Customer visit: university gait laboratory

The laboratory studies how above-knee amputees walk, climb stairs and rise from a chair. It needs a powered knee leg: a motor-driven prosthetic knee with shin, passive foot and shoe, for its own control software. Sister laboratories want the same leg, so plan for 12 a year.

**Wearer and loads**
- Wearers weigh up to 100 kg. ISO 10328 applies at that weight, with a sample tested before anyone walks.
- The knee must survive 120 N m static, bending it or pressing it against its straight stop.
- Under the 70 N m of a normal step it should give 10 to 20 degrees and spring back, at little cost in energy.
- Rising from a chair takes 40 N m for a second. Lasting torque is 13 N m, swing speed 350 degrees a second.
- If power or computer fails in mid-step, the leg must not fold freely.

**Fit**
- Sockets end in the standard receiver for a four-sided pyramid, up to 50 mm across. With it fitted, the knee must bend at least 105 degrees.
- The first wearer's knee axis is 455 mm above the floor. Prosthetists must set length and foot angle with ordinary workshop parts.
- Knee unit: at most 320 mm between its end couplings, 105 mm wide, calf 150 mm deep. Whole leg with shoe: under 4.5 kg.

**Use**
- Indoors and dry, without a tether, five hours a session. Expect 3,000 strides a session, two sessions a week.
- They record knee angle, knee torque and foot contact.
- Their technician accepts changing wear parts every three months, not more often.

This is a premium product: performance and safety come before price. We have our own machine shop and assembly room. Suppliers cover castings, forgings, sheet metal, composites, moulding, printing, springs, heat treatment, plating and circuit boards.

The designer's answer:

**What a step asks of the knee**

Three cases size the leg. In a step the knee yields under 70 N m and returns the energy. Rising from a chair takes 40 N m of motor torque. A stumble puts 120 N m on it. The step comes thousands of times a session, so it should cost the motor almost nothing.

**Where a drive fits in a calf**

A motor and reducer across the knee is the obvious layout. A 200 W motor is 64 mm long and its encoder 18 mm, which leaves 23 mm of the permitted 105 mm for reducer, spring and bearings. So the drive goes into the calf, as a ball screw.

Motor and screw in line would be too long. The screw takes 203.5 mm, motor and encoder 82 mm, and the upper coupling's tip stands 58 mm above the screw. That is 343.5 mm against 320. The motor therefore stands behind the screw, 49.5 mm away, and drives it by a toothed belt, 22 to 60 teeth. The drive leans 6 degrees forward of the load line.

**Turning a stroke into 120 degrees**

A crank is simple, but a 25 mm crank swinging 60 degrees either side has only 12.5 mm of lever at its ends. Steel cables on a round pulley keep 25 mm throughout. Two cables on each side of the slide, one pulling up and one running round an idler below, move the knee both ways without tilting the slide.

The stroke is 2.09 rad × 25 mm = 52.4 mm. With a 3 mm lead the whole ratio is 60/22 × 2π × 25/3 = 143. A 35 mm pulley would be kinder to the cables, but would cut the speed from 432 to 309 degrees a second, below the target.

**A spring that carries the step, and a clutch that holds it**

The nut does not pull the cables directly. It sits between two die springs inside a sliding housing, and the cables hang on the housing. The stance spring gives 385 N/mm × (25 mm)² = 240 N m/rad, so 70 N m bends the knee 17 degrees. Its 8.75 mm of travel is used up at 84 N m, where pins take over.

Without a brake, the motor would need 70/143/0.0206 = 24 A to hold that step, above the drive's 20 A. An electromagnetic clutch on the motor shaft holds instead. Its 0.75 N m becomes 107 N m at the knee; a brake on the knee axis would need 143 times the torque.

Miniature rails guide the housing on the frame and the nut in the housing, so side loads from the cables stay off the ball nut.

**Torque, speed and the load path**

At 90% efficiency the motor's lasting 5.6 A gives 5.6 × 0.0206 × 143 × 0.9 = 14.8 N m, and 20 A gives 53 N m. At 22.2 V the motor runs at about 10,300 rpm unloaded, or 432 degrees a second at the knee.

The stumble pulls 120/0.025 = 4.8 kN on the screw, which is rated 5 kN static. Each of the two loaded cables takes 2.4 kN; the 3 mm rope breaks at 7.8 kN, and at an estimated 5.5 kN in the tight bend where it hooks into the rotor. Each knee bearing sees about (4.8 + 1.33)/2 = 3.1 kN with the weight centred, against 3.7 kN static. The bearings stand 72 mm apart, so weight 34 mm to one side would use up the difference. Against the straight stop, two pins 24 mm from the axis take 2.5 kN each. A polyurethane bumper softens the end of each swing first.

**One frame that keeps everything in line**

Knee seats, guide seats and thrust bearing must agree. A frame of bolted plates would add a joint at each of them. At 12 a year, one billet of 7075-T6 milled in five set-ups is reasonable. Both knee seats are finished in line from one side. The side walls are 3 mm, the cheeks 6.5 mm, and pocket corners are round to suit the cutters.

The rotor, housing sides, nut carrier, clamps and idlers are 7075-T6, milled or turned. The pyramids are 42CrMo4 at 38 HRC, because set screws press on their faces. Axles, sleeve and small nuts are turned stainless steel. The housing's end plates are laser-cut and hardened.

Covers and tray are sintered in black nylon powder. Moulds would never pay at this number, and powder allows hollow curves without supports. Walls are 1.8 to 2.2 mm on the main covers.

**Room for the bent socket**

At full bend the socket adapter lies where the calf would be. The calf is therefore open at its top rear, in a trough 52 mm wide whose floor is the tray's lid. One battery lies below that floor, the other behind the motor, behind a heat shield.

**Power, wires and a failed battery**

Two packs of 11.1 V and 1.2 Ah in series hold 26.6 Wh. All electrics ride in the shank, so no wire crosses the knee. Most leads run behind the frame's web, away from belt and housing, and a fork keeps two of them off a steel cable. The four small two-pole plugs differ.

The clutch opens without power. The interface board then shorts the motor's phases, which damps the knee. Its transistors need a trickle of current. The battery manager's unswitched output gives it after a blown fuse or an opened main switch, and two coin cells under the board give it when a pack or its lead breaks. When the computer stops for 30 ms, a watchdog shuts the clutch, disables the drive and shorts the phases. The winding alone would give (0.0206 × 143)²/0.21 = 41 N m s/rad; with leads and transistors I estimate 32. The knee then sinks at about 2 rad/s under 70 N m.

An encoder reads the knee, and both encoders together give the spring's deflection and so the torque. A thin force sensor in a 1 mm slit of the bottom pyramid reads forefoot load, and an accelerometer marks heel strike.

**Bought parts**

Motor, clutch, ball screw, rails, springs, bearings, pulleys, belt, cables and electronic modules are bought. So are the 30 mm tube clamps, foot and shoe. The tube is sawn to the wearer's height, and pyramids at both its ends set the alignment.

**Building and servicing it**

1. The slide is built on the bench, lowered into the frame, and closed with thrust bearings and locknut. The guide screws are tightened last, while the slide is run, so that the screw aligns the guides.
2. Interface board, mount, motor and clutch follow. Shims set the belt's tension.
3. The rotor goes in with its axles, then cable clamps and idlers. Each cable is set to 300 N by its own nut.
4. Bottom pyramid, electronics, kneecap plate and covers close the unit; tube and foot follow.

The stop slots are open at the rim, so once the axles are out the rotor lifts off its pins for new cables.

**Check against the brief**

- 100 kg and ISO 10328: to be tested. The knee bearings have little in hand when the weight lies to one side, and the standard's static test brings up to 4.48 kN, off centre, not 1.33. Bearings, stop pins and frame have to be worked out for that first.
- 120 N m static: missed in bending, because the belt's rating does not cover it (see wear parts). Against the straight stop it is to be tested. The screw has only 4% in hand and needs a nut of higher static rating. The 4 mm web between stop pin and knee bearing is the tightest place in the frame, at an estimated 240 MPa. 6061-T6 may yield at just that, so the frame is 7075-T6, good for about 400 MPa in this thickness but dearer. The clutch slips at 107 N m, earlier on low packs, and the motor must add the rest.
- Give under 70 N m: 17 degrees of the permitted 10 to 20, by calculation, for the clutch's 6 W. The belt isn't shown to hold its 70/143/0.007 = 70 N at each step (see wear parts).
- 40 N m for a second: the motor gives 53 N m by calculation, but the belt's 40/143/0.9/0.007 = 44 N waits for the stronger belt too. 13 N m lasting: 14.8 N m by calculation, to be tested with the motor warm inside its covers.
- 350 degrees a second: to be tested. The knee reaches 432 unloaded at 22.2 V, and less under load or on nearly empty packs. The 350 need at least 350/432 × 22.2 = 18 V, so the packs must count as empty above that.
- Power or computer failure: to be tested. If a pack or its lead breaks, the manager's output dies with it, and only the coin cells keep the phase short closed. In series they give 2 × 3 = 6 V, where the transistors need 4.5 V, and their 130 mAh last 130/0.05 = 2,600 hours. The board measures them at each start, and keeps clutch and drive off below 5 V. Changing them means taking out the motor, but they are drained only while the packs are dead or unplugged. Without power the knee is damped, not locked; whether sinking at 2 rad/s is slow enough has to be asked of the laboratory.
- Bend: 120 degrees at the stops, to be tested with a socket fitted. A 50 mm adapter has about 1 mm each side in the trough, and a wide socket close above it would touch the calf sooner.
- Size: met. 288.5 mm of 320 between pyramid tips, 93 mm of 105 over the knee caps, 135 mm of 150 deep.
- Knee axis at 455 mm, length and foot angle adjustable: met. 253 mm of knee unit below the axis, 105.5 of clamps and tube and 96.5 of foot and shoe make 455.
- Mass: budget 3.78 kg, to be weighed.
- Five hours: 26.6 Wh at an estimated 5 W is 5.3 hours, with almost no reserve. Packs that lose more than 6% fall short, so larger ones must be fitted. To be tested.
- Recording: missed for the torque on the straight stop and for the heel's time on the floor. Knee angle is covered, in steps of 360/1024 = 0.35 degrees. Torque is read up to 84 N m against bending and 51 N m the other way, where the springs' travel ends, and without what the straight stop takes. That share needs strain gauges on the cheeks beside the stop pins, calibrated with the bumper fitted and under known torques, weights and cable pulls, since weight and cables strain the cheeks too. Their place has to be worked out, because encoder and bearing flange cover the web beside the left pin, and so have their amplifier and a lead down each side. Foot load is read on the forefoot only; the heel gives just its moment of strike, so how long it stays down is missed. It needs a force sensor of its own, in a place still to be found.
- Wear parts: cables bend round only 12 diameters at the idlers, and the belt is narrow for the clutch's torque. I plan to change both after 100,000 strides, about 17 weeks, with a monthly inspection. To be tested. A belt that tears or jumps in mid-step lets the knee fold freely. Belt and pulleys must be wider or coarser, until the maker's rating covers the 120/143/0.007 = 120 N of a stumble, which clutch and motor hold together; this may lengthen the unit. A 3 mm pitch with 16 and 44 teeth would nearly keep the ratio, but its screw pulley is 44 × 3/π = 42 mm across, and the frame has 40.6 mm of room. Pitch, width, frame and motor mount have to be worked out together.
- Indoors, dry and without a tether: met, with packs and wireless link aboard; the vented covers would not keep out rain.

**A knee that could still give way**

The model below has no stronger belt, strain gauges, heel sensor, larger packs or stronger ball nut yet, and its bearings, stop pins and frame aren't worked out for the standard's static test. All hold up its release.

design.py (build123d, millimetres) builds the pieces and their assembly, and ends with product, the parts list, where each made piece names the folder of its shop programs. Its other words: bodies: what moves as one, the first standing still; joins: how the copies of a body hold; joints: a tree, each at 0 in the pose drawn; lifted: off the floor for this move; stops: copies that meet at the end of a range; couples: gears, screws, belts and cables; springs: their two ends; cables: drawn only; order: each copy with the way it comes from, and how far; show: about six seconds of the product at work; bends: pressed aside as the other moves; in_place: wound, tied or threaded where it sits; carries: the load of its use; yearly: how many are made in a year; spec: the ratings, loads, sizes and flows of such a product; turn: leaves its place by turning; drives: what moves each axis; tools: tool points with their payload; unit: two parts of one bought reducer or screw. Part 1 of 4:

FILE: design.py
"""Powered knee prosthesis with a clutched series-elastic drive, on a pylon, a passive foot and a shoe.

Pieces of the shank are drawn from the knee axis: x along it, y to the rear, z up the ball screw.
Rotor, top pyramid and pylon are drawn upright, on the load line. The drive leans forward of that line.
"""

import functools
import math
from typing import NamedTuple

from build123d import *


# ---------------------------------------------------------------- axes
KNEE_HEIGHT = 455
LEAN = 6  # of the drive, forward of the load line
FLEXION = 120
PULLEY_R = 25  # to the middle of the cable
CABLE_X, CABLE_D = 26.3, 3
SCREW_Y, SCREW_D, LEAD = -PULLEY_R, 10, 3
BELT_CENTRES, BELT_PITCH, BELT_W, BELT_TEETH, BELT_Z = 49.5, 2, 6, 92, -183.5
MOTOR_Y = SCREW_Y + BELT_CENTRES
MOTOR_TEETH, SCREW_TEETH = 22, 60
IDLER_R, IDLER_Z = 18.5, -208
IDLER_Y = SCREW_Y + IDLER_R
STROKE = math.radians(FLEXION) * PULLEY_R
STANCE_TRAVEL, SWING_TRAVEL = 8.75, 6  # of the nut, into the lower and the upper spring

# ---------------------------------------------------------------- frame
CHEEK_R, CHEEK_IN, CHEEK_OUT = 25.5, 31.5, 38
CHEEK_DROP = 1.2  # of their middle, down the kneecap's slope: a key reaches the socket adapter's side screws over them
KNEECAP_SLOPE, KNEECAP_BLEND = 35.5, 20
BROW_Y, BROW_Z = -49.5, -35  # the bare band under the kneecap plate
SEAT_Y, BRIDGE_Z = -48, -46  # the front cover's seat on the bridge
FRONT_Y, REAR_Y, NECK_Z = -45, 4, -40
WALL_IN, WALL_OUT, BLOCK_X = 28.5, 31.5, 22.5
TAPER_Z, STRIP_Z, FRAME_END = -22, -181, -223
GUSSET_TOP, GUSSET_Z = -188, -210  # the side walls run out into the bearing block
WEB_FRONT, WEB_REAR, WEB_TOP, WEB_POCKET_END = -4.4, -1.2, -60, -162
WEB_RADIUS, POCKET_RADIUS, POCKET_END = 8.5, 5.5, -177
PULLEY_ROOM_X, PULLEY_ROOM_END, PULLEY_ROOM_RADIUS = 20.3, -195.5, 8
BELT_WINDOW = (32, 14, 3.5)  # wide, high, corner
CLAMP_WINDOW = (18, -147, -52, 8.5)  # wide, from, to, corner
RELIEF_Y, RELIEF_Z, RELIEF_RADIUS = -29, -186.5, 6.5  # room for the idler; above it the side walls keep their whole depth
CABLE_WAY = 7.4  # lets a cable's stud through
PAD_D, PAD_H, IDLER_WELL = 19, 0.5, (12, 2.5)
THRUST_BEARING, THRUST_TOP, THRUST_LIP_D = (15, 35, 11), -199.5, 30
KNEE_BEARING, KNEE_FLANGE = (17, 30, 7), (32.5, 1.5)
IDLER_BEARING = (15, 32, 9)
STOP_R, STOP_ANGLE, STOP_SHANK, STOP_HEAD = 24, 185, (10, 6.3), (12, 2.7)  # across, long: each takes 2.5 kN at 120 N m, and leaves a web of 4 to the bearing's seat
PLATE_TOP, PLATE_END, PLATE_T, PLATE_GAP = 15.7, -25.8, 3, 0.15
FORK_END = -38
RIB_X, RIB_TOP, RIB_T = 25.5, 21.2, 7.2
BUMPER_L, BUMPER_T, BUMPER_PRESS = 44, 4, 0.8  # 90 Shore A: it takes the last 4 degrees of a swing, before the stop pins bear
LEAD_IN, FIT, LOOSE_FIT = 0.4, 0.03, 0.1  # chamfers; play of pilots; play of those that are hardened or only bear one way
PIN_PRESS, RING_PRESS, SHAFT_PRESS = 0.03, 0.012, 0.005  # how tight pins, outer rings (M7) and inner rings (k5) sit; each ring also lies against a flange, lip or collar
STOP_PLAY, PIN_SUNK = 0.02, 0.2  # the stop pins are set with retaining compound, which puts no strain on that web
KNEE_SEAT, IDLER_SEAT = KNEE_BEARING[1] - RING_PRESS, IDLER_BEARING[1] - RING_PRESS

# ---------------------------------------------------------------- knee rotor and pyramids
ROTOR_R, ROTOR_IN, ROTOR_OUT = 25.6, 23, 31
ROTOR_TOP, ROTOR_LIP, ROTOR_BOTTOM, ROTOR_REAR, ROTOR_UNDERCUT = 10.2, 5.5, -11, 21.5, 30
GROOVE_W = 3.2  # its round bottom beds the cable
AXLE_PILOT, AXLE_FLANGE, AXLE_BORE, AXLE_WELL = 6, (20, 1.2), 6.5, (10.5, 9.2)
STOP_SLOT_W, STOP_SLOT_DEPTH = STOP_HEAD[0] + 0.2, 2.4  # open to the rim, so that the rotor lifts off the pins
ROTOR_POCKET = (17, 26, 4.5, 6)  # wide, long, corner, z of its floor
HOOK_R, HOOK_W, HOOKS = 6, GROOVE_W, ((-38, 22), (-88, -145))  # angles of each slot's mouth and of its ball
ANCHOR_R, ANCHOR_X, BALL_D, BALL_POCKET = 15, 27.4, 7, 7.2  # standard swaged ball for 3 mm rope
PYRAMID_AF, PYRAMID_D, PYRAMID_H, PYRAMID_TAPER, PYRAMID_EDGE = 16.5, 20, 10.5, 8, 1  # standard prosthetic male pyramid
DOME_R, DOME_FLAT = 25, 10.5
TOP_TIP, TOP_BASE, TOP_BASE_T, TOP_CORNER, TOP_PATTERN, TOP_SCALLOP = 35.5, 45, 4.5, 3.5, 16, 10
TOP_RECESS, RECESS_CORNER = (22, 5), 1
BOTTOM_TIP, BOTTOM_FACE, BOTTOM_FRONT, BOTTOM_CORNER = -253, -236.5, -21.5, 5
SLIT_Z, SLIT_W, SLIT_END, SLIT_ROOT = -229.8, 1, -16.5, 3  # the slit ends in a drilled hole
SLIT_FLOOR = SLIT_Z - SLIT_W / 2
FLEXURE_STOP, FLEXURE_STOP_Y = (26, 6, 0.95), -41.5  # picked 0.05 thinner than the slit, which shuts on it under toe load
NUT_RECESS, THRUST_SHIM = (24, 3.8), (25, 35, 0.5)  # the shim is picked to clamp the outer rings

# ---------------------------------------------------------------- series-elastic slide
HOUSING_Z, SIDE_LENGTH, SIDE_IN, SIDE_T, END_T = -125.5, 93, 16.5, 6, 4
SIDE_FRONT, SIDE_REAR = -35.2, -10.4
SIDE_X, SIDE_OUT = SIDE_IN + SIDE_T / 2, SIDE_IN + SIDE_T
SIDE_LOW, SIDE_HIGH = HOUSING_Z - SIDE_LENGTH / 2, HOUSING_Z + SIDE_LENGTH / 2
END_OUTLINE, END_HOLE, END_SCREW_Y = ((23.5, 10.5), (9, 17.5)), 12.7, 5.5
STANCE_SPRING = dict(outer=31.8, inner=15.9, wire=4.6, turns=4.5, fitted=38)  # free length 38.1
SWING_SPRING = dict(outer=25.4, inner=12.7, wire=3.3, turns=4, fitted=25.3)  # free length 25.4
SPRING_SHIM, SPRING_SHIMS = 0.8, ((16, 32), (13, 25))  # each is picked to its spring's free length
STANCE_GUIDE, SWING_GUIDE, GUIDE_SPIGOT, GUIDE_BORE, GUIDE_EDGE = (15.7, 26), (12.5, 16), 12.5, 11, 0.3  # across, long: they keep the slack spring off the screw
NUT_FLANGE, NUT_BODY, NUT_PATTERN, SCREW_WAY = (26.4, 4), (21, 21.5), 10, 11.5
STANCE_END, SWING_END = SIDE_LOW + SPRING_SHIM, SIDE_HIGH - SPRING_SHIM
NUT_Z = STANCE_END + STANCE_SPRING["fitted"]
CARRIER_LOW, SPRING_SEAT = NUT_Z + NUT_FLANGE[1], SWING_END - SWING_SPRING["fitted"]
CARRIER_HIGH = SPRING_SEAT + 1
CARRIER_Z = (CARRIER_LOW + CARRIER_HIGH) / 2
CARRIER_X, CARRIER_NECK, CARRIER_WING, CARRIER_REAR, CARRIER_WING_T = 16, 12.8, 26.5, -10, 2.6
TRAVEL_PIN, TRAVEL_PIN_Z, TRAVEL_SLOT = (3, 8), -118, (4, 3)  # overload stop of the springs
RAIL_W, RAIL_H, RAIL_PITCH, RAIL_WELL, GUIDE_H = 5, 4, 15, (3.5, 1), 6  # standard miniature guide, size 5
GUIDE_BLOCK, BLOCK_HOLES, BLOCK_PITCH, FRAME_BLOCKS_Z = (12, 17.4, 4.5), 8, 17.6, -100.6
REAR_RAIL, FRONT_RAIL = (SIDE_LENGTH, 6), (70, 5)  # length, holes
WING_Y = SIDE_FRONT - GUIDE_H
CLAMP, CLAMP_CORNER, CLAMP_SCREWS = (9, 17, 32), 3, (5, 11.25)
CLAMP_SUNK = 1  # the wall of this pocket takes the cable's pull
CLAMP_X = SIDE_OUT - CLAMP_SUNK
NUT_WINDOW, STUD_SLOT = (11.5, 16, 1.5), 5.2  # wide, long, corner
STUD, STUD_TIP, CABLE_NUT, NUT_NOTCH = (5, 16), 2, (8.5, 4.5), 1.5  # each cable ends in a threaded stud, whose nut sets it by 1.5 either way

# ---------------------------------------------------------------- screw end, motor and clutch
SCREW_TOP, JOURNAL_D, JOURNAL_END = -22.5, 8, -226
PULLEY_FACE, PULLEY_HUB = 7, (28, 10.5)
PULLEY_TOP = BELT_Z + PULLEY_FACE / 2
HUB_END = PULLEY_TOP - PULLEY_FACE - PULLEY_HUB[1]
THRUST_END = THRUST_TOP - 2 * THRUST_BEARING[2]
SPIGOT_END = THRUST_END - THRUST_SHIM[2]
THRUST_COLLAR = (18, 3)  # across, thick: hardened, it spreads the load of the ball thread's narrow shoulder over the pulley, at 25 MPa
SCREW_SHOULDER = PULLEY_TOP + THRUST_COLLAR[1]
COLLAR_D, LOCKNUT_T, LOCKNUT_AF, LOCKNUT_RIM = 20, 4, 17, 1.7
LOCKNUT_NOSE, SLEEVE_WELL = (11, 5), (11.5, 5)  # the nut's thread runs on into the sleeve
LOCKNUT_L = LOCKNUT_T + LOCKNUT_NOSE[1]
MOTOR_D, MOTOR_L, MOTOR_FACE, MOTOR_PILOT, MOTOR_CIRCLE, SHAFT_D, SHAFT_L = 30, 64, -170.5, 16, 11.5, 5, 40
MOTOR_ENCODER = (30, 42.5, 18)
CLUTCH_D, CLUTCH_FLANGE, CLUTCH_SEAT, CLUTCH_FACE, CLUTCH_GAP, CLUTCH_PATTERN = 32, (37, 2.3), -223, -208.4, 0.2, 13.5
ARMATURE_T, ARMATURE_HUB = 5, (16.4, 8)
SHIM_T = 0.5  # picked at assembly to tension the belt
MOUNT_Y = REAR_Y + SHIM_T
MOUNT_OUTLINE = ((22.3, MOUNT_Y), (22.3, 15), (27, 21), (27, 28), (18, 44), (11, 51))
MOUNT_TOP_T, MOUNT_BOTTOM_T, MOUNT_TOP_REAR, POST_Y, POST_X, POST_RADIUS, MOUNT_CORNER = 3.5, 4, 39.8, 15, 15.5, 4.5, 8.5
MOUNT_X, MOUNT_Z, MOUNT_PITCH, DOWEL, DOWEL_DEPTH = 19.3, -198, 17, (3, 10), 5  # on each post a dowel between two screws
IDLER_D, IDLER_W, IDLER_LIP, IDLER_HEAD = 39, 10, 29.5, (19, 2)

# ---------------------------------------------------------------- covers
COVER_WALL, SEAM = 2.2, 0.3
# z, half width of the face, y of its edge, y of its crown, half width at the seam, half width inside
FRONT_ROWS = [(-34, 35.5, -49.4, -50.8, 37, 27.5), (-46, 33.5, -49.3, -52.2, 35.5, 27.5), (-75, 33, -48.6, -52.3, 34.8, 27.5), (-130, 33, -47.4, -51.2, 34.8, 27.5),
              (-182, 33, -46.5, -50.2, 34.8, 27.5), (-195, 32, -46.6, -50.2, 34.4, 27.5), (-211, 26.8, -47.5, -50.3, 32, 24.8), (-226, 26, -47.8, -50.4, 30.5, 24), (-240, 26, -47.8, -50.4, 30, 24)]
FRONT_WALL, FRONT_SEAM_Y, COVER_END, FRONT_RISE, FRONT_LIP = 1.8, -35, -238.5, 3, (28, 11.5, -47, -41)
# z, half width at the front edge, greatest half width, its y, y of the rear, fullness of the rear corner
CALF_ROWS = [(-8, 40.5, 40.6, 22, 41, 0.85), (-13, 40.5, 40.6, 25, 49, 0.85), (-22, 40.5, 40.8, 29, 60, 0.85), (-33, 38.3, 41.7, 31, 71, 0.85), (-46, 34.8, 42.5, 33, 78, 0.85),
             (-58, 33.9, 42.5, 33, 81.5, 0.84), (-78, 33.9, 42.3, 33, 83, 0.82), (-110, 33.9, 41, 28, 77, 0.73), (-140, 33.9, 37.5, 15, 71.5, 0.6), (-167, 33.9, 35.6, 4, 71, 0.58),
             (-184, 33.9, 35.2, 4, 71, 0.58)]
ANKLE_ROWS = [(-174, 34.8, 35.8, 3, 71, 0.58), (-182, 34.8, 35.8, 3, 71, 0.58), (-195, 34.4, 36, 3, 69, 0.64), (-211, 32, 36, 2, 63, 0.76), (-226, 30.5, 35, -1, 55, 0.85),
              (-234, 30.1, 33.5, -3, 49, 0.85), (COVER_END, 30, 32, -4, 44, 0.85)]
CALF_FRONT = -46
CALF_EDGE = ((-23, -3), (-40, -26.5), (-43.6, -36), (-43.7, -46), (-40.7, STRIP_Z))  # leaves the bright strip of the frame bare
SEAM_SLOPE = 3.2
RING_R, RING_X = 24, (38.6, 42.5)
CAP_STEP, CAP_FACE, CAP_WALL = (22.5, 44.3), (20.7, 46.5), 1.5  # radius, x
CAP_TAIL = ((12, 9.5), (34, 9.5), (35.2, -3), (29, -19), (6, -19))
CAP_PEGS, PEG_D = ((-21.3, 0), (31, 7)), 2
# The calf is open at its top rear, where a socket adapter up to 50 across lies with the knee fully bent
TROUGH_X, TROUGH_Y, TROUGH_SLOPE, TROUGH_DEPTH, TROUGH_WALL, TROUGH_WALL_END = 26, 27.5, 20, 43.5, 2, -45
VENT_FRONT, VENT_TOP, VENT_PITCH, VENT_W, VENT_LENGTHS = 5, -52, 11.8, 4.3, (45, 45, 45, 42, 40, 38)
PRY_NOTCH = (-26.5, 1.5, 2.5)  # y, wide, high
BOSS_R, BOSS_X = 24.5, 38.5
COVER_RECESS, COVER_HOLE, COVER_BOSS = 5.4, 2.9, 8.4
SIDE_SCREW_SEAT, FRONT_SCREW_SEATS, LOWER_SCREW_SEAT = 33.9, (-49.7, -47.2), -225.5
SEAM_PEGS, SEAM_PEG, SEAM_BOSS = ((75, -100), (67.6, -135)), (3, 4), (7, 5.5)  # the side covers brace each other at the rear
INLET, INLET_AT, INLET_PITCH, INLETS = (13, 2.5), (10.5, 21), 6, 5  # slots in the floor: air rises past the motor to the vents
PANEL_WINDOW = (34, 14, 3)  # wide, high, corner: main switch and charge socket lie sunk behind it, safe from a knock
ENCODER_D, ENCODER_X, ENCODER_EAR, ENCODER_TURN, MAGNET = 37.5, 43.5, 20.3, -25, (12, 2)

# ---------------------------------------------------------------- electrics, all
PACK, PACK_CORNER, PACK_PLAY, PACK_PAD = (34, 17, 75), 3, 0.3, 2  # the upper pack can swell by 1.3 into its foam pad, the lower one as far into the calf
TRAY_WALL, TRAY_LID, STANDOFF, INSERT, INSERT_BOSS = 1.5, 1.5, 1.6, (3, 3), (6, 4)
TRAY_SKIN = 0.9  # the least between a pack and what is hard
HEAT_SHIELD = 1.2  # between motor and lower pack, with air on both sides
TRAY_IN = PACK[0] / 2 + PACK_PLAY
TRAY_X = TRAY_IN + TRAY_WALL
UPPER_PACK, ENCODER_RECESS, LEAD_NOTCH = 60, (73, 84), (82, 95)  # down the trough's floor: the pack's middle, room under its box for the motor's encoder, the way for its leads
LID_OUTLINE, LID_SCREWS, DECK = ((24.2, 14), (24.2, 44), (28.2, 47), (28.2, 92), (19, 99.3)), (21.3, (30, 74)), (47, 78)
LOWER_PACK, SPINE_REAR, PACK_RAIL_X = (52, -146.5), 51.5, 9  # y and z of the pack behind the motor
PACK_FRONT = LOWER_PACK[0] - PACK[1] / 2
STRAP_Z, STRAP = -140, (10, 1)
TRAY_FOOT, TRAY_FOOT_X, TRAY_FEET = (24.4, 3, 7), 21.5, ((WEB_REAR, -81), (REAR_Y, -166))  # reach, thickness, height; y and z of each pair
TRAY_WING_X, TRAY_WING, WING_POST = 28.4, ((7, -45.5), (69, -45.5), (71, -56), (71, -77), (49, -77), (49, -112.5), (7, -112.5)), (46.5, -103, 4)
LEAD_FORK = (45, -158, 4, 5)  # y, z, clear width, height
MODULE_X, MANAGER_X = TRAY_WING_X + TRAY_WALL + STANDOFF, TRAY_X + STANDOFF
BOARD_T, BOARD_SIZE, BOARD_CORNER, BOARD_Z, BOARD_SCREWS, SPACER = 1.6, (48, 74), 3, -123, ((19.5, 8), (11.5, -33.5)), (4, 6, 3)  # spacer: over the flats, body, thread
BOARD_Y = WEB_REAR + SPACER[1]
RESISTOR, RESISTOR_Z, RESISTOR_HOLE, RESISTOR_PITCH, RESISTOR_PADS = (16, 21, 5), -108, 6, 10.9, 34  # standard TO-247; its screw lies 6 from its end
RESISTOR_ACCESS = 7  # it lies on the web, under the board and away from the packs; its screw goes in through this hole
BACKUP_CELL, BACKUP_CELLS = (16, 3.2), (-7, -24)  # across, thick; y of each on the interface board's underside
DRIVE_SIZE, DRIVE_AT, DRIVE_HOLES = (44, 56), (28, -77.5), (36, 50)
COMPUTER_SIZE, COMPUTER_AT, COMPUTER_HOLES = (30, 65), (30, -79.5), (23, 58)  # standard 65 x 30 board
MANAGER_SIZE, MANAGER_AT, MANAGER_HOLES = (24, 50), (33, -136), 22
PANEL_Y, PANEL_Z, PANEL_T, PANEL_RIM, PANEL_END, GUARD_Y = 55, -193.5, 2, 2.5, -202, 36
SWITCH_X, SWITCH_RIM, SWITCH_BODY, SWITCH_CUTOUT, SWITCH_TABS, TAB_END = 8, (15, 10.5, 1.5), (13.2, 8.2, 10.5), (13.7, 8.6), (0, 5), 16.5
JACK_X, JACK_D, JACK_L, JACK_NUT, FUSE = -8.5, 8, 13, (13, 4), (2.8, 7)
SENSOR_PAD, SENSOR_Y = (14, 0.4), -30
POWER_WIRE = 2

# ---------------------------------------------------------------- pylon, foot and shoe
TUBE_D, TUBE_WALL, TUBE_TOP, TUBE_END = 30, 2, -270, -352  # standard 30 mm pylon
FOOT_TIP = -358.5
SET_SCREW_REACH = 4  # from the pyramid's tip
# radius, distance from the pyramid's tip toward the tube
UPPER_CLAMP = ((16, -12.4), (18.6, -8.5), (19.5, -4), (18.8, 1), (17, 7), (16.8, 18), (17.8, 21), (17.8, 33), (16.4, 35), (16.4, 38))
LOWER_CLAMP = ((14.8, -12.4), (17.5, -8), (18.6, -3), (18.2, 2), (16.4, 6.5), (16.5, 22), (16.8, 22.5), (16.8, 35.5), (16.2, 36.2))
# y, then from x to x across the shoe, and the height of its crown
SHOE_ROWS = [(-206, -45, -31, 38), (-203, -54, -19, 43), (-195, -63, -8, 48), (-179, -68, 4, 52), (-156, -71, 17, 57), (-130, -68, 22, 68), (-105, -61, 22, 80), (-80, -52, 22, 93),
             (-56, -43, 25, 110), (-28, -35, 31, 123), (8, -30, 39, 130), (34, -25, 39, 124), (51, -16, 32, 110), (60, -6, 23, 88), (64, 2, 15, 60)]
SHOE_BASE, SHOE_FULLNESS, UPPER_T, OVERLAY_T = 12, 0.72, 4, 1.2
SOLE_PLAN = ((10, 68), (36, 55), (46, 26), (43, -4), (33, -38), (26, -70), (25, -100), (26, -128), (22, -153), (10, -177), (-7, -197), (-31, -211), (-56, -206), (-71, -181), (-75, -145),
             (-66, -100), (-50, -55), (-39, -10), (-32, 28), (-19, 58))
SOLE_TOP = ((-220, 39), (-190, 31), (-160, 20), (-125, 18), (-80, 29), (-52, 37), (-20, 32), (20, 37), (80, 46))
SOLE_TREAD = ((-220, 22), (-195, 9), (-170, 1.5), (-145, -1), (-120, 0), (-95, 9), (-70, 17), (-50, 8), (-33, 0.5), (-10, -1), (45, -1), (80, 5))
OUTSOLE_T, SOLE_EDGE = 7, 2.5
COLLAR = ((75, 96), (54, 97), (40, 88), (15, 78), (-12, 82), (-38, 93), (-52, 101), (-60, 128))
LINING_H, LINING_T = 5, 5.5
THROAT = ((-8, -44), (6, -56), (2, -72), (0, -92), (-2, -116), (-10, -132), (-22, -137), (-36, -132), (-33, -105), (-27, -80), (-24, -56))
VAMP = ((17, -128), (13, -147), (6, -166), (-10, -185), (-33, -194), (-54, -186), (-63, -160), (-63, -135), (-54, -146), (-38, -154), (-14, -157), (6, -146))
HEEL_PANEL = ((44, 92), (41, 72), (26, 60), (8, 53), (-11, 61), (-3, 71), (18, 74), (34, 84))
QUARTER_PANEL = ((-22, 78), (-37, 86), (-56, 71), (-70, 65), (-88, 76), (-116, 60), (-118, 42), (-95, 31), (-58, 42), (-38, 50))
EYELETS = ((-141, 21), (-126, 23), (-112, 23), (-96, 23), (-78, 24), (-62, 21), (-51, 26))  # y, distance from the crown
TOE_SEAM, TOE_SEAM_TIP = ((-106, 29), (-115, 39), (-131, 47), (-147, 45), (-165, 41), (-180, 42), (-189, 45)), -193
HEEL_SEAM, PIPING_D = ((43, 80), (34, 68), (20, 58), (8, 53), (-4, 56), (-14, 62)), 3
TOE_TAB, BINDING_D = ((-45, -193), (-41, -200.5), (-33, -201.5), (-26, -194)), 4
BINDING = ((-50, 17), (-57, 16), (-64, 14), (-73, 14))  # along the eyestays: y, distance from the crown
STITCHES = (((-17, 57), (-30, 48), (-38, 45)), ((35, 63), (19, 50), (-2, 43), (-23, 37)))  # of the heel counter
STITCH_D = 1.4
FLEX_GROOVES = (((-159, 3), (-146, 9)), ((-146, 3), (-127, 10)), ((-127, 5), (-104, 13)), ((-172, 22), (-158, 11)))  # slanted, on the sole's outer flank; the last ends the toe bumper
LACE_D, LACED, KNOT, AGLET = 3.8, 5, (-8, -76, 98), (2.8, (-8, -57, 154))
BOW = (((-8, -75, 111), (-8, -71, 128), (-8, -66, 138)), ((-16, -92, 101), (-18, -112, 101), (-18, -139, 104)), ((-16, -92, 95), (-18, -116, 97), (-18.5, -136, 102)),
       ((-12, -62, 107), (-18, -46, 108), (-25, -30, 102), (-30, -16, 92)), ((-14, -64, 104), (-24, -50, 104), (-31, -40, 96)), ((2, -77, 95), (10, -78, 83)), ((-24, -77, 96), (-39, -78, 83)))
FOOTBED = ((-220, 31), (-168, 15), (-122, 15), (-75, 28), (80, 28))
FOOT_SHELL_TOP, FOOT_WALL, KEEL_T = 72, 5, 5
KEEL = ((30, 66), (-20, 66), (-55, 57), (-90, 42), (-125, 28), (-170, 26))
HEEL_BLADE = ((-86, 43), (-50, 45), (-10, 38), (38, 35))
KEEL_PLAN = ((-16, -10), (-44, -125), (-47, -170), (-10, -170), (-2, -125), (18, -10), (22, 40), (-8, 40))

SHANK = Pos(0, 0, KNEE_HEIGHT) * Rot(LEAN, 0, 0)
UPRIGHT = Pos(0, 0, KNEE_HEIGHT)
HANDS = (1, -1)
LOW = (Align.CENTER, Align.CENTER, Align.MIN)
X, Y, Z = Vector(1, 0, 0), Vector(0, 1, 0), Vector(0, 0, 1)
KNEECAP_NORMAL = Vector(0, -math.cos(math.radians(KNEECAP_SLOPE)), math.sin(math.radians(KNEECAP_SLOPE)))
KNEECAP = Plane(KNEECAP_NORMAL * CHEEK_R, x_dir=X, z_dir=KNEECAP_NORMAL)  # tangent to the cheeks; its y runs uphill
TROUGH_NORMAL = Z.rotate(Axis.X, -TROUGH_SLOPE)
TROUGH = Plane(-TROUGH_NORMAL * TROUGH_DEPTH, x_dir=X, z_dir=TROUGH_NORMAL)  # its floor; its y runs downhill
BOARD = Plane((0, BOARD_Y, BOARD_Z), x_dir=-X, z_dir=Y)
SWITCH, JACK = (Plane((x, PANEL_Y, PANEL_Z), x_dir=X, z_dir=Y) for x in (SWITCH_X, JACK_X))
PITCH = {2: 0.4, 2.5: 0.45, 3: 0.5, 4: 0.7, 5: 0.8, 6: 1, 8: 1.25}
SUNK_HEAD = {2: 4.48, 2.5: 5.6, 3: 6.72, 4: 8.96, 6: 13.44}


def polar(radius, angle):
    """y and z of a point about the knee axis; the angle runs from the top toward the rear."""
    return radius * math.sin(math.radians(angle)), radius * math.cos(math.radians(angle))


def on_kneecap(x, down, depth=0):
    return tuple(KNEECAP.from_local_coords((x, -down, -depth)))


def seat(point, way):
    """The place of a piece whose z axis points that way."""
    return Plane(Vector(point), z_dir=way).location


def row(middle, pitch, count):
    return [middle + (k - (count - 1) / 2) * pitch for k in range(count)]


def grid(wide, long):
    """The four corners of a hole pattern."""
    return [(x, y) for x in row(0, wide, 2) for y in row(0, long, 2)]


def both(points):
    """A half outline with its mirror image."""
    return [*points, *((-x, y) for x, y in reversed(points))]


# ---------------------------------------------------------------- holes
class Holes(NamedTuple):
    """Like holes. way: out of the face. kind: plain, tapped or reamed. sink, well: a countersink's diameter; a counterbore's diameter and depth."""

    name: str
    points: list
    way: Vector
    d: float
    depth: float
    kind: str = "plain"
    blind: bool = False
    sink: float = 0
    well: tuple = ()

    @property
    def core(self):
        return self.d - PITCH[self.d] if self.kind == "tapped" else round(self.d - 0.2, 1) if self.kind == "reamed" else self.d

    @property
    def drilled(self):
        return self.depth + (0 if not self.blind else 2.5 * PITCH[self.d] if self.kind == "tapped" else 1)

    def seats(self, lift=0):
        return [seat(Vector(p) + self.way * lift, self.way) for p in self.points]


def drill(*groups):
    for holes in groups:
        r, core = holes.d / 2, holes.core / 2
        mouth = [(r, 0)]
        if holes.sink:
            mouth = [(holes.sink / 2, 0), (r, r - holes.sink / 2)]
        if holes.well:
            mouth = [(holes.well[0] / 2, 0), (holes.well[0] / 2, -holes.well[1]), (r, -holes.well[1])]
        end = [(core, -holes.depth), (core, -holes.drilled), (0, -holes.drilled - core * math.tan(math.radians(20)))] if holes.blind else [(0, -holes.depth)]
        outline = Wire.make_polygon([(a, 0, b) for a, b in [(0, 0), *mouth, (r, -holes.depth), *end]])
        cutter = Solid.revolve(Face(outline), 360, Axis.Z)
        add([cutter.moved(place) for place in holes.seats()], mode=Mode.SUBTRACT)


def block_holes(z):
    return [(hand * SIDE_X + across, along) for hand in HANDS for along in row(z, BLOCK_PITCH, 2) for across in row(0, BLOCK_HOLES, 2)]


PLATE_SCREWS = [on_kneecap(0, down, 5)[1:] for down in (23.5, 37.5)]
MOUNT_SCREWS = [(hand * MOUNT_X, z) for hand in HANDS for z in row(MOUNT_Z, -2 * MOUNT_PITCH, 2)]
BASE_SCREWS = [(hand * 17.5, SCREW_Y + y) for hand in HANDS for y in (-15, 15)]
SIDE_SCREWS = [(-13, z) for z in row(-108, 54, 3)]
FRONT_SCREWS = [[(hand * x, z) for hand in HANDS] for x, z in ((19.6, -41), (13.3, -217))]
LOWER_SCREWS = ((23.5, MOTOR_Y), (7.5, 47.5))
BOARD_HOLES = [(hand * x, y) for hand in HANDS for x, y in BOARD_SCREWS]
ENCODER_SCREWS = [polar(ENCODER_EAR, angle - ENCODER_TURN) for angle in (0, 180)]

PLATE_SCREW_HOLES = [Holes("kneecap screws", [(hand * CHEEK_OUT, *p) for p in PLATE_SCREWS], X * hand, 2.4, CHEEK_OUT - CHEEK_IN, well=(4.2, 2.6)) for hand in HANDS]
STOP_HOLES = Holes("both stop pins in line", [(CHEEK_OUT, *polar(STOP_R, STOP_ANGLE))], X, STOP_SHANK[0], 2 * CHEEK_OUT, "reamed")
IDLER_HOLES = [Holes("idler screw", [(hand * (BLOCK_X + PAD_H), IDLER_Y, IDLER_Z)], X * hand, 6, 10.5, "tapped", True, well=IDLER_WELL) for hand in HANDS]
SIDE_COVER_HOLES = [Holes("side cover screws", [(hand * WALL_OUT, *p) for p in SIDE_SCREWS], X * hand, 2.5, WALL_OUT - WALL_IN, "tapped") for hand in HANDS]
ENCODER_HOLES = Holes("encoder screws", [(CHEEK_OUT, *p) for p in ENCODER_SCREWS], X, 2, CHEEK_OUT - CHEEK_IN, "tapped")
WEB_HOLES = Holes("guide block screws", [(x, WEB_REAR, z) for x, z in block_holes(FRAME_BLOCKS_Z)], Y, 2.4, WEB_REAR - WEB_FRONT, well=(4.2, 0.6))
MOUNT_HOLES = Holes("motor mount screws", [(x, REAR_Y, z) for x, z in MOUNT_SCREWS], Y, 3, 5.8, "tapped", True)
DOWEL_HOLES = Holes("motor mount dowels", [(hand * MOUNT_X, REAR_Y, MOUNT_Z) for hand in HANDS], Y, DOWEL[0] - PIN_PRESS, DOWEL_DEPTH, "reamed", True)
TRAY_HOLES = [Holes(f"{name} tray screws", [(hand * TRAY_FOOT_X, *at) for hand in HANDS], Y, 2.5, depth, "tapped", blind)
              for name, at, depth, blind in zip(("upper", "lower"), TRAY_FEET, (WEB_REAR - WEB_FRONT, 4.5), (False, True))]
SPACER_HOLES = Holes("board spacers", [tuple(BOARD.from_local_coords((*p, -SPACER[1]))) for p in BOARD_HOLES], Y, 2, WEB_REAR - WEB_FRONT, "tapped")
RESISTOR_HOLES = Holes("brake resistor", [(0, WEB_REAR, RESISTOR_Z)], Y, 3, WEB_REAR - WEB_FRONT, "tapped")
CABLE_HOLES = Holes("ways for the cables", [(hand * CABLE_X, SCREW_Y, GUSSET_Z) for hand in HANDS], -Z, CABLE_WAY, POCKET_END + POCKET_RADIUS - GUSSET_Z - 1, blind=True)
FRAME_HOLES = [
    *PLATE_SCREW_HOLES, STOP_HOLES, *IDLER_HOLES, *SIDE_COVER_HOLES, ENCODER_HOLES, WEB_HOLES, MOUNT_HOLES, DOWEL_HOLES, *TRAY_HOLES, SPACER_HOLES, RESISTOR_HOLES,
    Holes("knee pad holes", [(hand * 17.5, BROW_Y, -31.8) for hand in HANDS], -Y, 3, FRONT_Y - BROW_Y, "tapped", sink=3.6),
    Holes("upper front cover screws", [(x, SEAT_Y, z) for x, z in FRONT_SCREWS[0]], -Y, 2.5, FRONT_Y - SEAT_Y, "tapped"),
    Holes("lower front cover screws", [(x, FRONT_Y, z) for x, z in FRONT_SCREWS[1]], -Y, 2.5, 4.5, "tapped", True),
    Holes("bottom pyramid screws", [(x, y, FRAME_END) for x, y in BASE_SCREWS], -Z, 4, 9.6, "tapped", True),
    CABLE_HOLES,
]
KNEECAP_HOLES = [
    *(Holes("side screws", [(hand * (CHEEK_IN - PLATE_GAP), *p) for p in PLATE_SCREWS], X * hand, 2, CHEEK_IN - PLATE_GAP - RIB_X, "tapped") for hand in HANDS),
    Holes("knee pad holes", [on_kneecap(x, 18.8) for x in row(0, 22, 3)], KNEECAP_NORMAL, 3, PLATE_T, "tapped", sink=3.6),
]
KNEECAP_WINDOW = (-19, 29, 5, 0.8, 0.6)  # x, down the slope, square, corner, deep
TOP_SCREWS = [(x, y) for x in row(0, 2 * TOP_PATTERN, 2) for y in row(0, 2 * TOP_PATTERN, 2)]
ROTOR_HOLES = [
    Holes("pyramid screws", [(x, y, ROTOR_TOP) for x, y in TOP_SCREWS], Z, 4, 8.8, "tapped", True),
    *(Holes("axle screw", [(hand * (ROTOR_OUT - AXLE_PILOT), 0, 0)], X * hand, 6, 11, "tapped", True) for hand in HANDS),
]
TOP_PYRAMID_HOLES = Holes("rotor screws", [(x, y, ROTOR_TOP + TOP_BASE_T) for x, y in TOP_SCREWS], Z, 4.5, TOP_BASE_T, sink=SUNK_HEAD[4])
BASE_SEAT, BASE_WELL = -228.5, 7.6
BOTTOM_PYRAMID_HOLES = Holes("frame screws", [(x, y, BASE_SEAT) for x, y in BASE_SCREWS], -Z, 4.5, FRAME_END - BASE_SEAT)
CLAMP_PATTERN = [(SCREW_Y + y, HOUSING_Z + z) for y in row(0, 2 * CLAMP_SCREWS[0], 2) for z in row(0, 2 * CLAMP_SCREWS[1], 2)]
SIDE_HOLES = [
    Holes("rear rail screws", [(0, SIDE_REAR, z) for z in row(HOUSING_Z, RAIL_PITCH, REAR_RAIL[1])], Y, 2, 4.8, "tapped", True),
    Holes("front rail screws", [(0, SIDE_FRONT, z) for z in row(HOUSING_Z, RAIL_PITCH, FRONT_RAIL[1])], -Y, 2, 4.8, "tapped", True),
    *(Holes("end plate screws", [(0, y, z) for y in row(SCREW_Y, 2 * END_SCREW_Y, 2)], way, 3, 7.8, "tapped", True) for z, way in ((SIDE_LOW, -Z), (SIDE_HIGH, Z))),
    Holes("cable clamp screws", [(CLAMP_X - SIDE_X, *p) for p in CLAMP_PATTERN], X, 2.5, SIDE_T - CLAMP_SUNK, "tapped"),
    Holes("travel pin, for either hand", [(CLAMP_X - SIDE_X, SCREW_Y, z) for z in (TRAVEL_PIN_Z, 2 * HOUSING_Z - TRAVEL_PIN_Z)], X, TRAVEL_PIN[0] - PIN_PRESS, SIDE_T - CLAMP_SUNK, "reamed"),
]
END_PLATE_HOLES = Holes("side screws", [(hand * SIDE_X, y, END_T) for hand in HANDS for y in row(0, 2 * END_SCREW_Y, 2)], Z, 3.4, END_T, sink=SUNK_HEAD[3])
NUT_SCREWS = [(x, y) for x in row(0, 2 * NUT_PATTERN, 2) for y in row(SCREW_Y, 2 * NUT_PATTERN, 2)]
NUT_HOLES = Holes("carrier screws", [(x, y, NUT_Z) for x, y in NUT_SCREWS], -Z, 2.9, NUT_FLANGE[1], sink=SUNK_HEAD[2.5])
WING_HOLES = Holes("guide block screws", [(x, WING_Y - CARRIER_WING_T, z) for x, z in block_holes(CARRIER_Z)], -Y, 2.4, CARRIER_WING_T)
CARRIER_HOLES = [WING_HOLES, Holes("nut screws", [(x, y, CARRIER_LOW) for x, y in NUT_SCREWS], -Z, 2.5, 8.8, "tapped", True)]
CLAMP_HOLES = Holes("housing screws", [(CLAMP[0], y - SCREW_Y, z - HOUSING_Z) for y, z in CLAMP_PATTERN], X, 2.9, CLAMP[0], sink=SUNK_HEAD[2.5])
MOTOR_SCREWS = [(x, MOTOR_Y + y) for x, y in (polar(MOTOR_CIRCLE, 90 * k) for k in range(4))]
CLUTCH_SCREWS = [(x, y) for x in row(0, 2 * CLUTCH_PATTERN, 2) for y in row(MOTOR_Y, 2 * CLUTCH_PATTERN, 2)]
MOTOR_MOUNT_HOLES = [
    Holes("frame screws", [(x, MOUNT_Y, z) for x, z in MOUNT_SCREWS], -Y, 3.4, POST_Y - MOUNT_Y),
    Holes("motor screws", [(x, y, MOTOR_FACE) for x, y in MOTOR_SCREWS], Z, 2.9, MOUNT_TOP_T),
    Holes("clutch screws", [(x, y, CLUTCH_SEAT) for x, y in CLUTCH_SCREWS], -Z, 3, 4.6, "tapped", True),
    Holes("lower cover screws", [(hand * x, y, CLUTCH_SEAT) for hand in HANDS for x, y in LOWER_SCREWS], -Z, 2.5, MOUNT_BOTTOM_T, "tapped"),
    Holes("dowels, a sliding fit", [(hand * MOUNT_X, MOUNT_Y, MOUNT_Z) for hand in HANDS], -Y, DOWEL[0] + FIT, POST_Y - MOUNT_Y, "reamed"),
]
MANAGER_PATTERN = [(0, y) for y in row(0, MANAGER_HOLES, 2)]
MODULE_SEATS = [((x, at[0] + y, at[1] + z), X * math.copysign(1, x))
                for x, at, holes in ((MODULE_X, DRIVE_AT, grid(*DRIVE_HOLES)), (-MODULE_X, COMPUTER_AT, grid(*COMPUTER_HOLES)), (-MANAGER_X, MANAGER_AT, MANAGER_PATTERN)) for y, z in holes]
LID_HOLES = Holes("tray screws", [tuple(TROUGH.from_local_coords((hand * LID_SCREWS[0], down))) for hand in HANDS for down in LID_SCREWS[1]], TROUGH_NORMAL, 2.4, TRAY_LID, sink=SUNK_HEAD[2])
INSERT_SEATS = [*MODULE_SEATS, *((Vector(p) - TROUGH_NORMAL * TRAY_LID, TROUGH_NORMAL) for p in LID_HOLES.points)]


# ---------------------------------------------------------------- shapes that several pieces share
def prism(plane, points, start, end):
    """A polygon on that plane, drawn out between two distances along its normal."""
    outline = Wire.make_polygon([plane.offset(start).from_local_coords(p) for p in points])
    return Solid.extrude(Face(outline), plane.z_dir * (end - start))


def rod(d, start, end):
    start, end = Vector(start), Vector(end)
    return Solid.make_cylinder(d / 2, (end - start).length, Plane(start, z_dir=end - start))


def slab(xs, ys, zs):
    return Solid.make_box(*(abs(b - a) for a, b in (xs, ys, zs)), Plane((min(xs), min(ys), min(zs))))


def turned(points, axis=Axis.Z):
    """A round body from its outline of (radius, distance along the axis)."""
    plane = Plane(axis.position, z_dir=axis.direction)
    return Solid.revolve(Face(Wire.make_polygon([plane.from_local_coords((r, 0, h)) for r, h in points])), 360, axis)


def even(rows, count):
    """Rows at even steps, on curves that pass through the given ones and never overshoot them."""
    steps = [math.hypot(b[0] - a[0], max(abs(v - u) for u, v in zip(a[1:], b[1:]))) for a, b in zip(rows, rows[1:])]
    rates = [[(v - u) / h for u, v in zip(a, b)] for a, b, h in zip(rows, rows[1:], steps)]
    slopes = [rates[0], *([2 * p * q / (p + q) if p * q > 0 else 0 for p, q in zip(a, b)] for a, b in zip(rates, rates[1:])), rates[-1]]
    out = []
    for i in range(count):
        s, k = i * sum(steps) / (count - 1), 0
        while k < len(steps) - 1 and s > steps[k]:
            s, k = s - steps[k], k + 1
        t, h = s / steps[k], steps[k]
        out.append([(1 + 2 * t) * (1 - t) ** 2 * a + t * (1 - t) ** 2 * h * p + t * t * (3 - 2 * t) * b + t * t * (t - 1) * h * q
                    for a, b, p, q in zip(rows[k], rows[k + 1], slopes[k], slopes[k + 1])])
    return out


def steepness(rows, k, column):
    """How much a wall grows, measured across, where that column slopes."""
    a, b = rows[max(k - 1, 0)], rows[min(k + 1, len(rows) - 1)]
    return min(math.hypot(1, (b[column] - a[column]) / (b[0] - a[0])), 2)


def pyramid(neck, way, base):
    """The standard male pyramid on its dome. neck: z of the neck; way: 1 if it points up; base: z at which the dome ends."""
    rise = math.sqrt(DOME_R**2 - DOME_FLAT**2)
    with BuildPart() as part:
        with Locations((0, 0, neck - way * rise)):
            Sphere(DOME_R)
        add(slab((-DOME_R, DOME_R), (-DOME_R, DOME_R), (base, neck)), mode=Mode.INTERSECT)
        with BuildPart():
            for height, across in ((0, PYRAMID_AF - 2 * PYRAMID_H * math.tan(math.radians(PYRAMID_TAPER))), (PYRAMID_H, PYRAMID_AF)):
                with BuildSketch(Plane.XY.offset(neck + way * height)):
                    Rectangle(across, across)
            loft(ruled=True)
            tip = neck + way * PYRAMID_H
            add(turned([(0, neck), (PYRAMID_D / 2, neck), (PYRAMID_D / 2, tip - way * PYRAMID_EDGE), (PYRAMID_D / 2 - PYRAMID_EDGE, tip), (0, tip)]), mode=Mode.INTERSECT)
    return part.part


def recess(d, mouth, floor):
    """A round pocket with a rounded floor corner, which the quench won't crack."""
    body = rod(d, mouth, floor)
    return body.fillet(RECESS_CORNER, [body.edges().filter_by(GeomType.CIRCLE).sort_by_distance(floor)[0]])


KINK = (on_kneecap(0, 0)[1] - BROW_Y) / math.sin(math.radians(KNEECAP_SLOPE))  # down the slope to the brow


def kneecap_outline():
    """Side view of the frame, from its head down to its lower end."""
    top, kink = (on_kneecap(0, down)[1:] for down in (CHEEK_DROP, KINK))
    middle = Vector(on_kneecap(0, CHEEK_DROP, CHEEK_R)[1:])
    neck = Vector(REAR_Y, NECK_Z) - middle
    rear = middle + polar(CHEEK_R, math.degrees(math.atan2(neck.X, neck.Y) - math.acos(CHEEK_R / neck.length)))
    with BuildSketch() as side:
        with BuildLine():
            Polyline(top, kink, (BROW_Y, BROW_Z), (SEAT_Y, BROW_Z), (SEAT_Y, BRIDGE_Z), (FRONT_Y, STRIP_Z), (FRONT_Y, FRAME_END), (REAR_Y, FRAME_END), (REAR_Y, NECK_Z), rear)
            ThreePointArc(rear, middle + (0, CHEEK_R), top)
        make_face()
        fillet([side.vertices().sort_by_distance((*p, 0))[0] for p in (kink, (REAR_Y, NECK_Z))], KNEECAP_BLEND)
    return side.sketch


FRAME_WIDTHS = ((CHEEK_OUT, 2 * CHEEK_R), (CHEEK_OUT, TAPER_Z), (WALL_OUT, BRIDGE_Z), (WALL_OUT, GUSSET_TOP), (BLOCK_X, GUSSET_Z), (BLOCK_X, FRAME_END))
GUSSET_BLEND = 8.5


def frame_outline():
    """Front view of the frame."""
    with BuildSketch() as front:
        Polygon(*both(FRAME_WIDTHS)[::-1], align=None)
        fillet([v for v in front.vertices() if abs(v.Y - GUSSET_Z) < 0.01], GUSSET_BLEND)
    return front.sketch

# ---------------------------------------------------------------- milled and turned pieces
def make_frame():
    with BuildPart() as frame:
        extrude(Plane.YZ * kneecap_outline(), amount=CHEEK_OUT, both=True)
        extrude(Plane.XZ * frame_outline(), amount=-2 * BROW_Y, both=True, mode=Mode.INTERSECT)
        with BuildSketch(Plane.XZ):  # fork for the rotor and the kneecap plate
            with Locations((0, PLATE_END)):
                RectangleRounded(2 * CHEEK_IN, 4 * CHEEK_R, POCKET_RADIUS, align=(Align.CENTER, Align.MIN))
        extrude(amount=-2 * BROW_Y, both=True, mode=Mode.SUBTRACT)
        with BuildSketch(Plane.XZ.offset(-FRONT_Y)):  # deeper behind the bridge
            with Locations((0, FORK_END)):
                RectangleRounded(2 * CHEEK_IN, 4 * CHEEK_R, WEB_RADIUS, align=(Align.CENTER, Align.MIN))
        extrude(amount=2 * BROW_Y, mode=Mode.SUBTRACT)
        with BuildSketch(Plane.XZ.offset(-WEB_FRONT)):  # room for the spring housing and the screw pulley
            with Locations((0, POCKET_END)):
                RectangleRounded(2 * WALL_IN, BRIDGE_Z - POCKET_END, POCKET_RADIUS, align=(Align.CENTER, Align.MIN))
            with Locations((0, PULLEY_ROOM_END)):
                RectangleRounded(2 * PULLEY_ROOM_X, 2 * PULLEY_ROOM_X, PULLEY_ROOM_RADIUS, align=(Align.CENTER, Align.MIN))
        extrude(amount=-BROW_Y, mode=Mode.SUBTRACT)
        with BuildSketch(Plane.XZ.offset(-FRONT_Y)):  # passage behind the bridge
            with Locations((0, WEB_TOP)):
                RectangleRounded(2 * WALL_IN, -WEB_TOP, WEB_RADIUS, align=(Align.CENTER, Align.MIN))
        extrude(amount=2 * BROW_Y, mode=Mode.SUBTRACT)
        with BuildSketch(Plane.XZ.offset(-WEB_REAR)):  # back of the web
            with Locations((0, WEB_POCKET_END)):
                RectangleRounded(2 * WALL_IN, -WEB_POCKET_END, WEB_RADIUS, align=(Align.CENTER, Align.MIN))
        extrude(amount=-CHEEK_R, mode=Mode.SUBTRACT)
        with BuildSketch(Plane.XZ.offset(-WEB_FRONT)):
            with Locations((0, BELT_Z)):
                RectangleRounded(*BELT_WINDOW)
        extrude(amount=-CHEEK_R, mode=Mode.SUBTRACT)
        for hand in HANDS:
            with BuildSketch(Plane.YZ.offset(hand * BLOCK_X)):  # room for idler and cable
                with Locations((RELIEF_Y, RELIEF_Z)):
                    RectangleRounded(4 * IDLER_R, 4 * IDLER_R, RELIEF_RADIUS, align=(Align.MIN, Align.MAX))
            extrude(amount=hand * CHEEK_OUT, mode=Mode.SUBTRACT)
            add(rod(PAD_D, (hand * BLOCK_X, IDLER_Y, IDLER_Z), (hand * (BLOCK_X + PAD_H), IDLER_Y, IDLER_Z)))
        with BuildSketch(Plane.YZ):  # windows in which the cable clamps travel
            wide, low, high, corner = CLAMP_WINDOW
            with Locations((SCREW_Y, (low + high) / 2)):
                RectangleRounded(wide, high - low, corner)
        extrude(amount=CHEEK_OUT, both=True, mode=Mode.SUBTRACT)
        r, mouth = KNEE_SEAT / 2, CHEEK_OUT - LEAD_IN
        add(turned([(0, -CHEEK_OUT), (r + LEAD_IN, -CHEEK_OUT), (r, -mouth), (r, mouth), (r + LEAD_IN, CHEEK_OUT), (0, CHEEK_OUT)], Axis.X), mode=Mode.SUBTRACT)
        r, lip = THRUST_BEARING[1] / 2, THRUST_LIP_D / 2
        add(turned([(0, FRAME_END), (r + LEAD_IN, FRAME_END), (r, FRAME_END + LEAD_IN), (r, THRUST_TOP), (lip, THRUST_TOP), (lip, PULLEY_ROOM_END + 1), (0, PULLEY_ROOM_END + 1)],
                   Axis((0, SCREW_Y, 0), Z)), mode=Mode.SUBTRACT)
        drill(*FRAME_HOLES)
    return frame.part


def make_kneecap_plate():
    half = CHEEK_IN - PLATE_GAP
    with BuildPart() as plate:
        extrude(Plane.YZ * kneecap_outline(), amount=half, both=True)
        with BuildSketch(Plane.XZ):
            with Locations((0, PLATE_END + PLATE_GAP)):
                RectangleRounded(2 * half, 4 * CHEEK_R, POCKET_RADIUS, align=(Align.CENTER, Align.MIN))
        extrude(amount=-2 * BROW_Y, mode=Mode.INTERSECT)
        section = [on_kneecap(0, down, depth)[1:] for down, depth in ((PLATE_TOP, -1), (PLATE_TOP, PLATE_T), (RIB_TOP, PLATE_T), (RIB_TOP, RIB_T), (60, RIB_T), (60, -1))]
        add(prism(Plane.YZ, section, -CHEEK_IN, CHEEK_IN), mode=Mode.INTERSECT)
        with BuildSketch(KNEECAP.offset(-PLATE_T)):  # room for the spring housing, between the ribs
            Rectangle(2 * RIB_X, 6 * CHEEK_R)
        extrude(amount=-RIB_T, mode=Mode.SUBTRACT)
        x, down, square, corner, deep = KNEECAP_WINDOW
        with BuildSketch(KNEECAP):
            with Locations((x, -down)):
                RectangleRounded(square, square, corner)
        extrude(amount=-deep, mode=Mode.SUBTRACT)
        drill(*KNEECAP_HOLES)
    return plate.part


def bumper_section():
    """On the kneecap's plane, uphill and outward. Its bevel lies along the rotor's undercut, which presses it in with the knee straight."""
    face = KNEECAP.to_local_coords(Vector(0, *rotor_core()[2]).rotate(Axis.X, -LEAN))
    bevel = math.radians(90 - KNEECAP_SLOPE - ROTOR_UNDERCUT + LEAN)
    top = face.Y - face.Z * math.tan(bevel) + BUMPER_PRESS / math.cos(bevel)
    return [(-PLATE_TOP, 0), (-PLATE_TOP, -BUMPER_T), (top - BUMPER_T * math.tan(bevel), -BUMPER_T), (top, 0)]


def make_extension_bumper():
    """Bonded on the kneecap plate's top edge, between the pulleys."""
    with BuildPart() as bumper:
        with BuildSketch(Plane.YZ):
            Polygon(*bumper_section(), align=None)
        extrude(amount=BUMPER_L / 2, both=True)
    return bumper.part


def hook_path(mouth, ball):
    """The cable's way in the pulley's face, from the rim round the hook to its ball."""
    on = math.copysign(1, mouth - ball)
    centre, ahead = Vector(*polar(PULLEY_R - HOOK_R, mouth)), Vector(*polar(HOOK_R, mouth + 90 * on))
    inner = polar(PULLEY_R - 2 * HOOK_R, mouth)
    return Wire([Edge.make_three_point_arc(polar(PULLEY_R, mouth), centre + ahead, inner), Edge.make_tangent_arc(inner, -ahead, polar(ANCHOR_R, ball))])


def cable_groove(radius, middle, axis):
    """What is turned out of a wheel that carries the cable's middle at that radius."""
    plane = Plane(axis.position, z_dir=axis.direction)
    with BuildSketch(Plane(axis.position, x_dir=plane.x_dir, z_dir=-plane.y_dir)) as section:
        with Locations((radius - CABLE_D / 2, middle)):
            SlotOverall(3 * GROOVE_W, GROOVE_W, align=(Align.MIN, Align.CENTER))
    return Solid.revolve(section.sketch.face(), 360, axis)


def rotor_outline():
    """Radius and x of the turned blank, from the rim inward."""
    r = KNEE_BEARING[0] / 2
    return [(ROTOR_R, ROTOR_OUT - LEAD_IN), (ROTOR_R - LEAD_IN, ROTOR_OUT), (r + LEAD_IN, ROTOR_OUT), (r, ROTOR_OUT - LEAD_IN), (r, ROTOR_OUT - AXLE_PILOT), (0, ROTOR_OUT - AXLE_PILOT)]


def rotor_core():
    """The corners of the four flats between the pulleys: y and z."""
    lip = -math.sqrt(ROTOR_R**2 - ROTOR_LIP**2)
    slope = math.tan(math.radians(ROTOR_UNDERCUT))
    return [(ROTOR_REAR, ROTOR_TOP), (lip - (ROTOR_TOP - ROTOR_LIP) * slope, ROTOR_TOP), (lip + (ROTOR_LIP - ROTOR_BOTTOM) * slope, ROTOR_BOTTOM), (ROTOR_REAR, ROTOR_BOTTOM)]


def stop_path():
    """The stop pin meets the ends of this slot with the knee straight and fully bent."""
    spare, straight = math.degrees((STOP_SLOT_W - STOP_HEAD[0]) / 2 / STOP_R), STOP_ANGLE - LEAN
    return Wire([Edge.make_three_point_arc(*(polar(STOP_R, a) for a in (straight - spare, straight - FLEXION / 2, straight - FLEXION + spare)))])


def make_knee_rotor():
    with BuildPart() as rotor:
        add(turned([*rotor_outline()[::-1], *((r, -x) for r, x in rotor_outline())], Axis.X))
        add([cable_groove(PULLEY_R, hand * CABLE_X, Axis.X) for hand in HANDS], mode=Mode.SUBTRACT)
        with BuildSketch(Plane.YZ):
            Circle(2 * ROTOR_R)
            Polygon(*rotor_core(), align=None, mode=Mode.SUBTRACT)
        extrude(amount=ROTOR_IN, both=True, mode=Mode.SUBTRACT)
        for hand in HANDS:
            face = Plane.YZ.offset(hand * ROTOR_OUT)
            with BuildSketch(face):
                SlotArc(stop_path(), STOP_SLOT_W)
            extrude(amount=-hand * STOP_SLOT_DEPTH, mode=Mode.SUBTRACT)
            with BuildSketch(face):
                for mouth, ball in HOOKS:
                    SlotArc(hook_path(mouth, ball), HOOK_W)
            extrude(amount=-hand * (ROTOR_OUT - CABLE_X + HOOK_W / 2), mode=Mode.SUBTRACT)
            with BuildSketch(face):
                with Locations(*(polar(ANCHOR_R, ball) for _, ball in HOOKS)):
                    Circle(BALL_POCKET / 2)
            extrude(amount=-hand * (ROTOR_OUT - ANCHOR_X + BALL_D / 2), mode=Mode.SUBTRACT)
        with BuildSketch(Plane.XY.offset(ROTOR_POCKET[3])):
            RectangleRounded(*ROTOR_POCKET[:3])
        extrude(amount=-ROTOR_R, mode=Mode.SUBTRACT)
        drill(*ROTOR_HOLES)
    return rotor.part


def make_stop_pin():
    """Set into the cheek from inside, up to its head, which runs in the rotor's slot."""
    (r, long), (head, high) = ((STOP_SHANK[0] - STOP_PLAY) / 2, STOP_SHANK[1]), (STOP_HEAD[0] / 2, STOP_HEAD[1])
    with BuildPart() as pin:
        add(turned([(0, -high), (head - PIN_SUNK, -high), (head, PIN_SUNK - high), (head, 0), (r, 0), (r, long - LEAD_IN), (r - LEAD_IN, long), (0, long)]))
    return pin.part


AXLE_LENGTH = CHEEK_OUT + KNEE_FLANGE[1] - ROTOR_OUT + AXLE_PILOT  # under the flange
AXLE_END = AXLE_LENGTH + AXLE_FLANGE[1]
AXLE_SEAT = AXLE_LENGTH - KNEE_BEARING[2]


def make_knee_axle():
    r, pilot, flange, well, magnet = (KNEE_BEARING[0] + SHAFT_PRESS) / 2, (KNEE_BEARING[0] - FIT) / 2, AXLE_FLANGE[0] / 2, AXLE_WELL[0] / 2, MAGNET[0] / 2 + 0.05
    with BuildPart() as axle:
        add(turned([(AXLE_BORE / 2, 0), (pilot - LEAD_IN, 0), (pilot, LEAD_IN), (pilot, AXLE_SEAT), (r, AXLE_SEAT + LEAD_IN), (r, AXLE_LENGTH), (flange, AXLE_LENGTH), (flange, AXLE_END),
                    (magnet, AXLE_END), (magnet, AXLE_END - MAGNET[1]), (well, AXLE_END - MAGNET[1]), (well, AXLE_END - AXLE_WELL[1]), (AXLE_BORE / 2, AXLE_END - AXLE_WELL[1])]))
    return axle.part


def make_top_pyramid():
    face = ROTOR_TOP + TOP_BASE_T
    boss = pyramid(TOP_TIP - PYRAMID_H, 1, face)
    with BuildPart() as part:
        with BuildSketch(Plane.XY.offset(ROTOR_TOP)) as base:
            Rectangle(TOP_BASE, TOP_BASE)
            chamfer(base.vertices(), TOP_CORNER)
        extrude(amount=TOP_BASE_T)
        add(boss)
        with Locations(*TOP_PYRAMID_HOLES.points):  # scallops for the screw heads
            Cylinder(TOP_SCALLOP / 2, PYRAMID_H, align=LOW, mode=Mode.SUBTRACT)
        add(recess(TOP_RECESS[0], (0, 0, ROTOR_TOP), (0, 0, ROTOR_TOP + TOP_RECESS[1])), mode=Mode.SUBTRACT)
        drill(TOP_PYRAMID_HOLES)
    return part.part
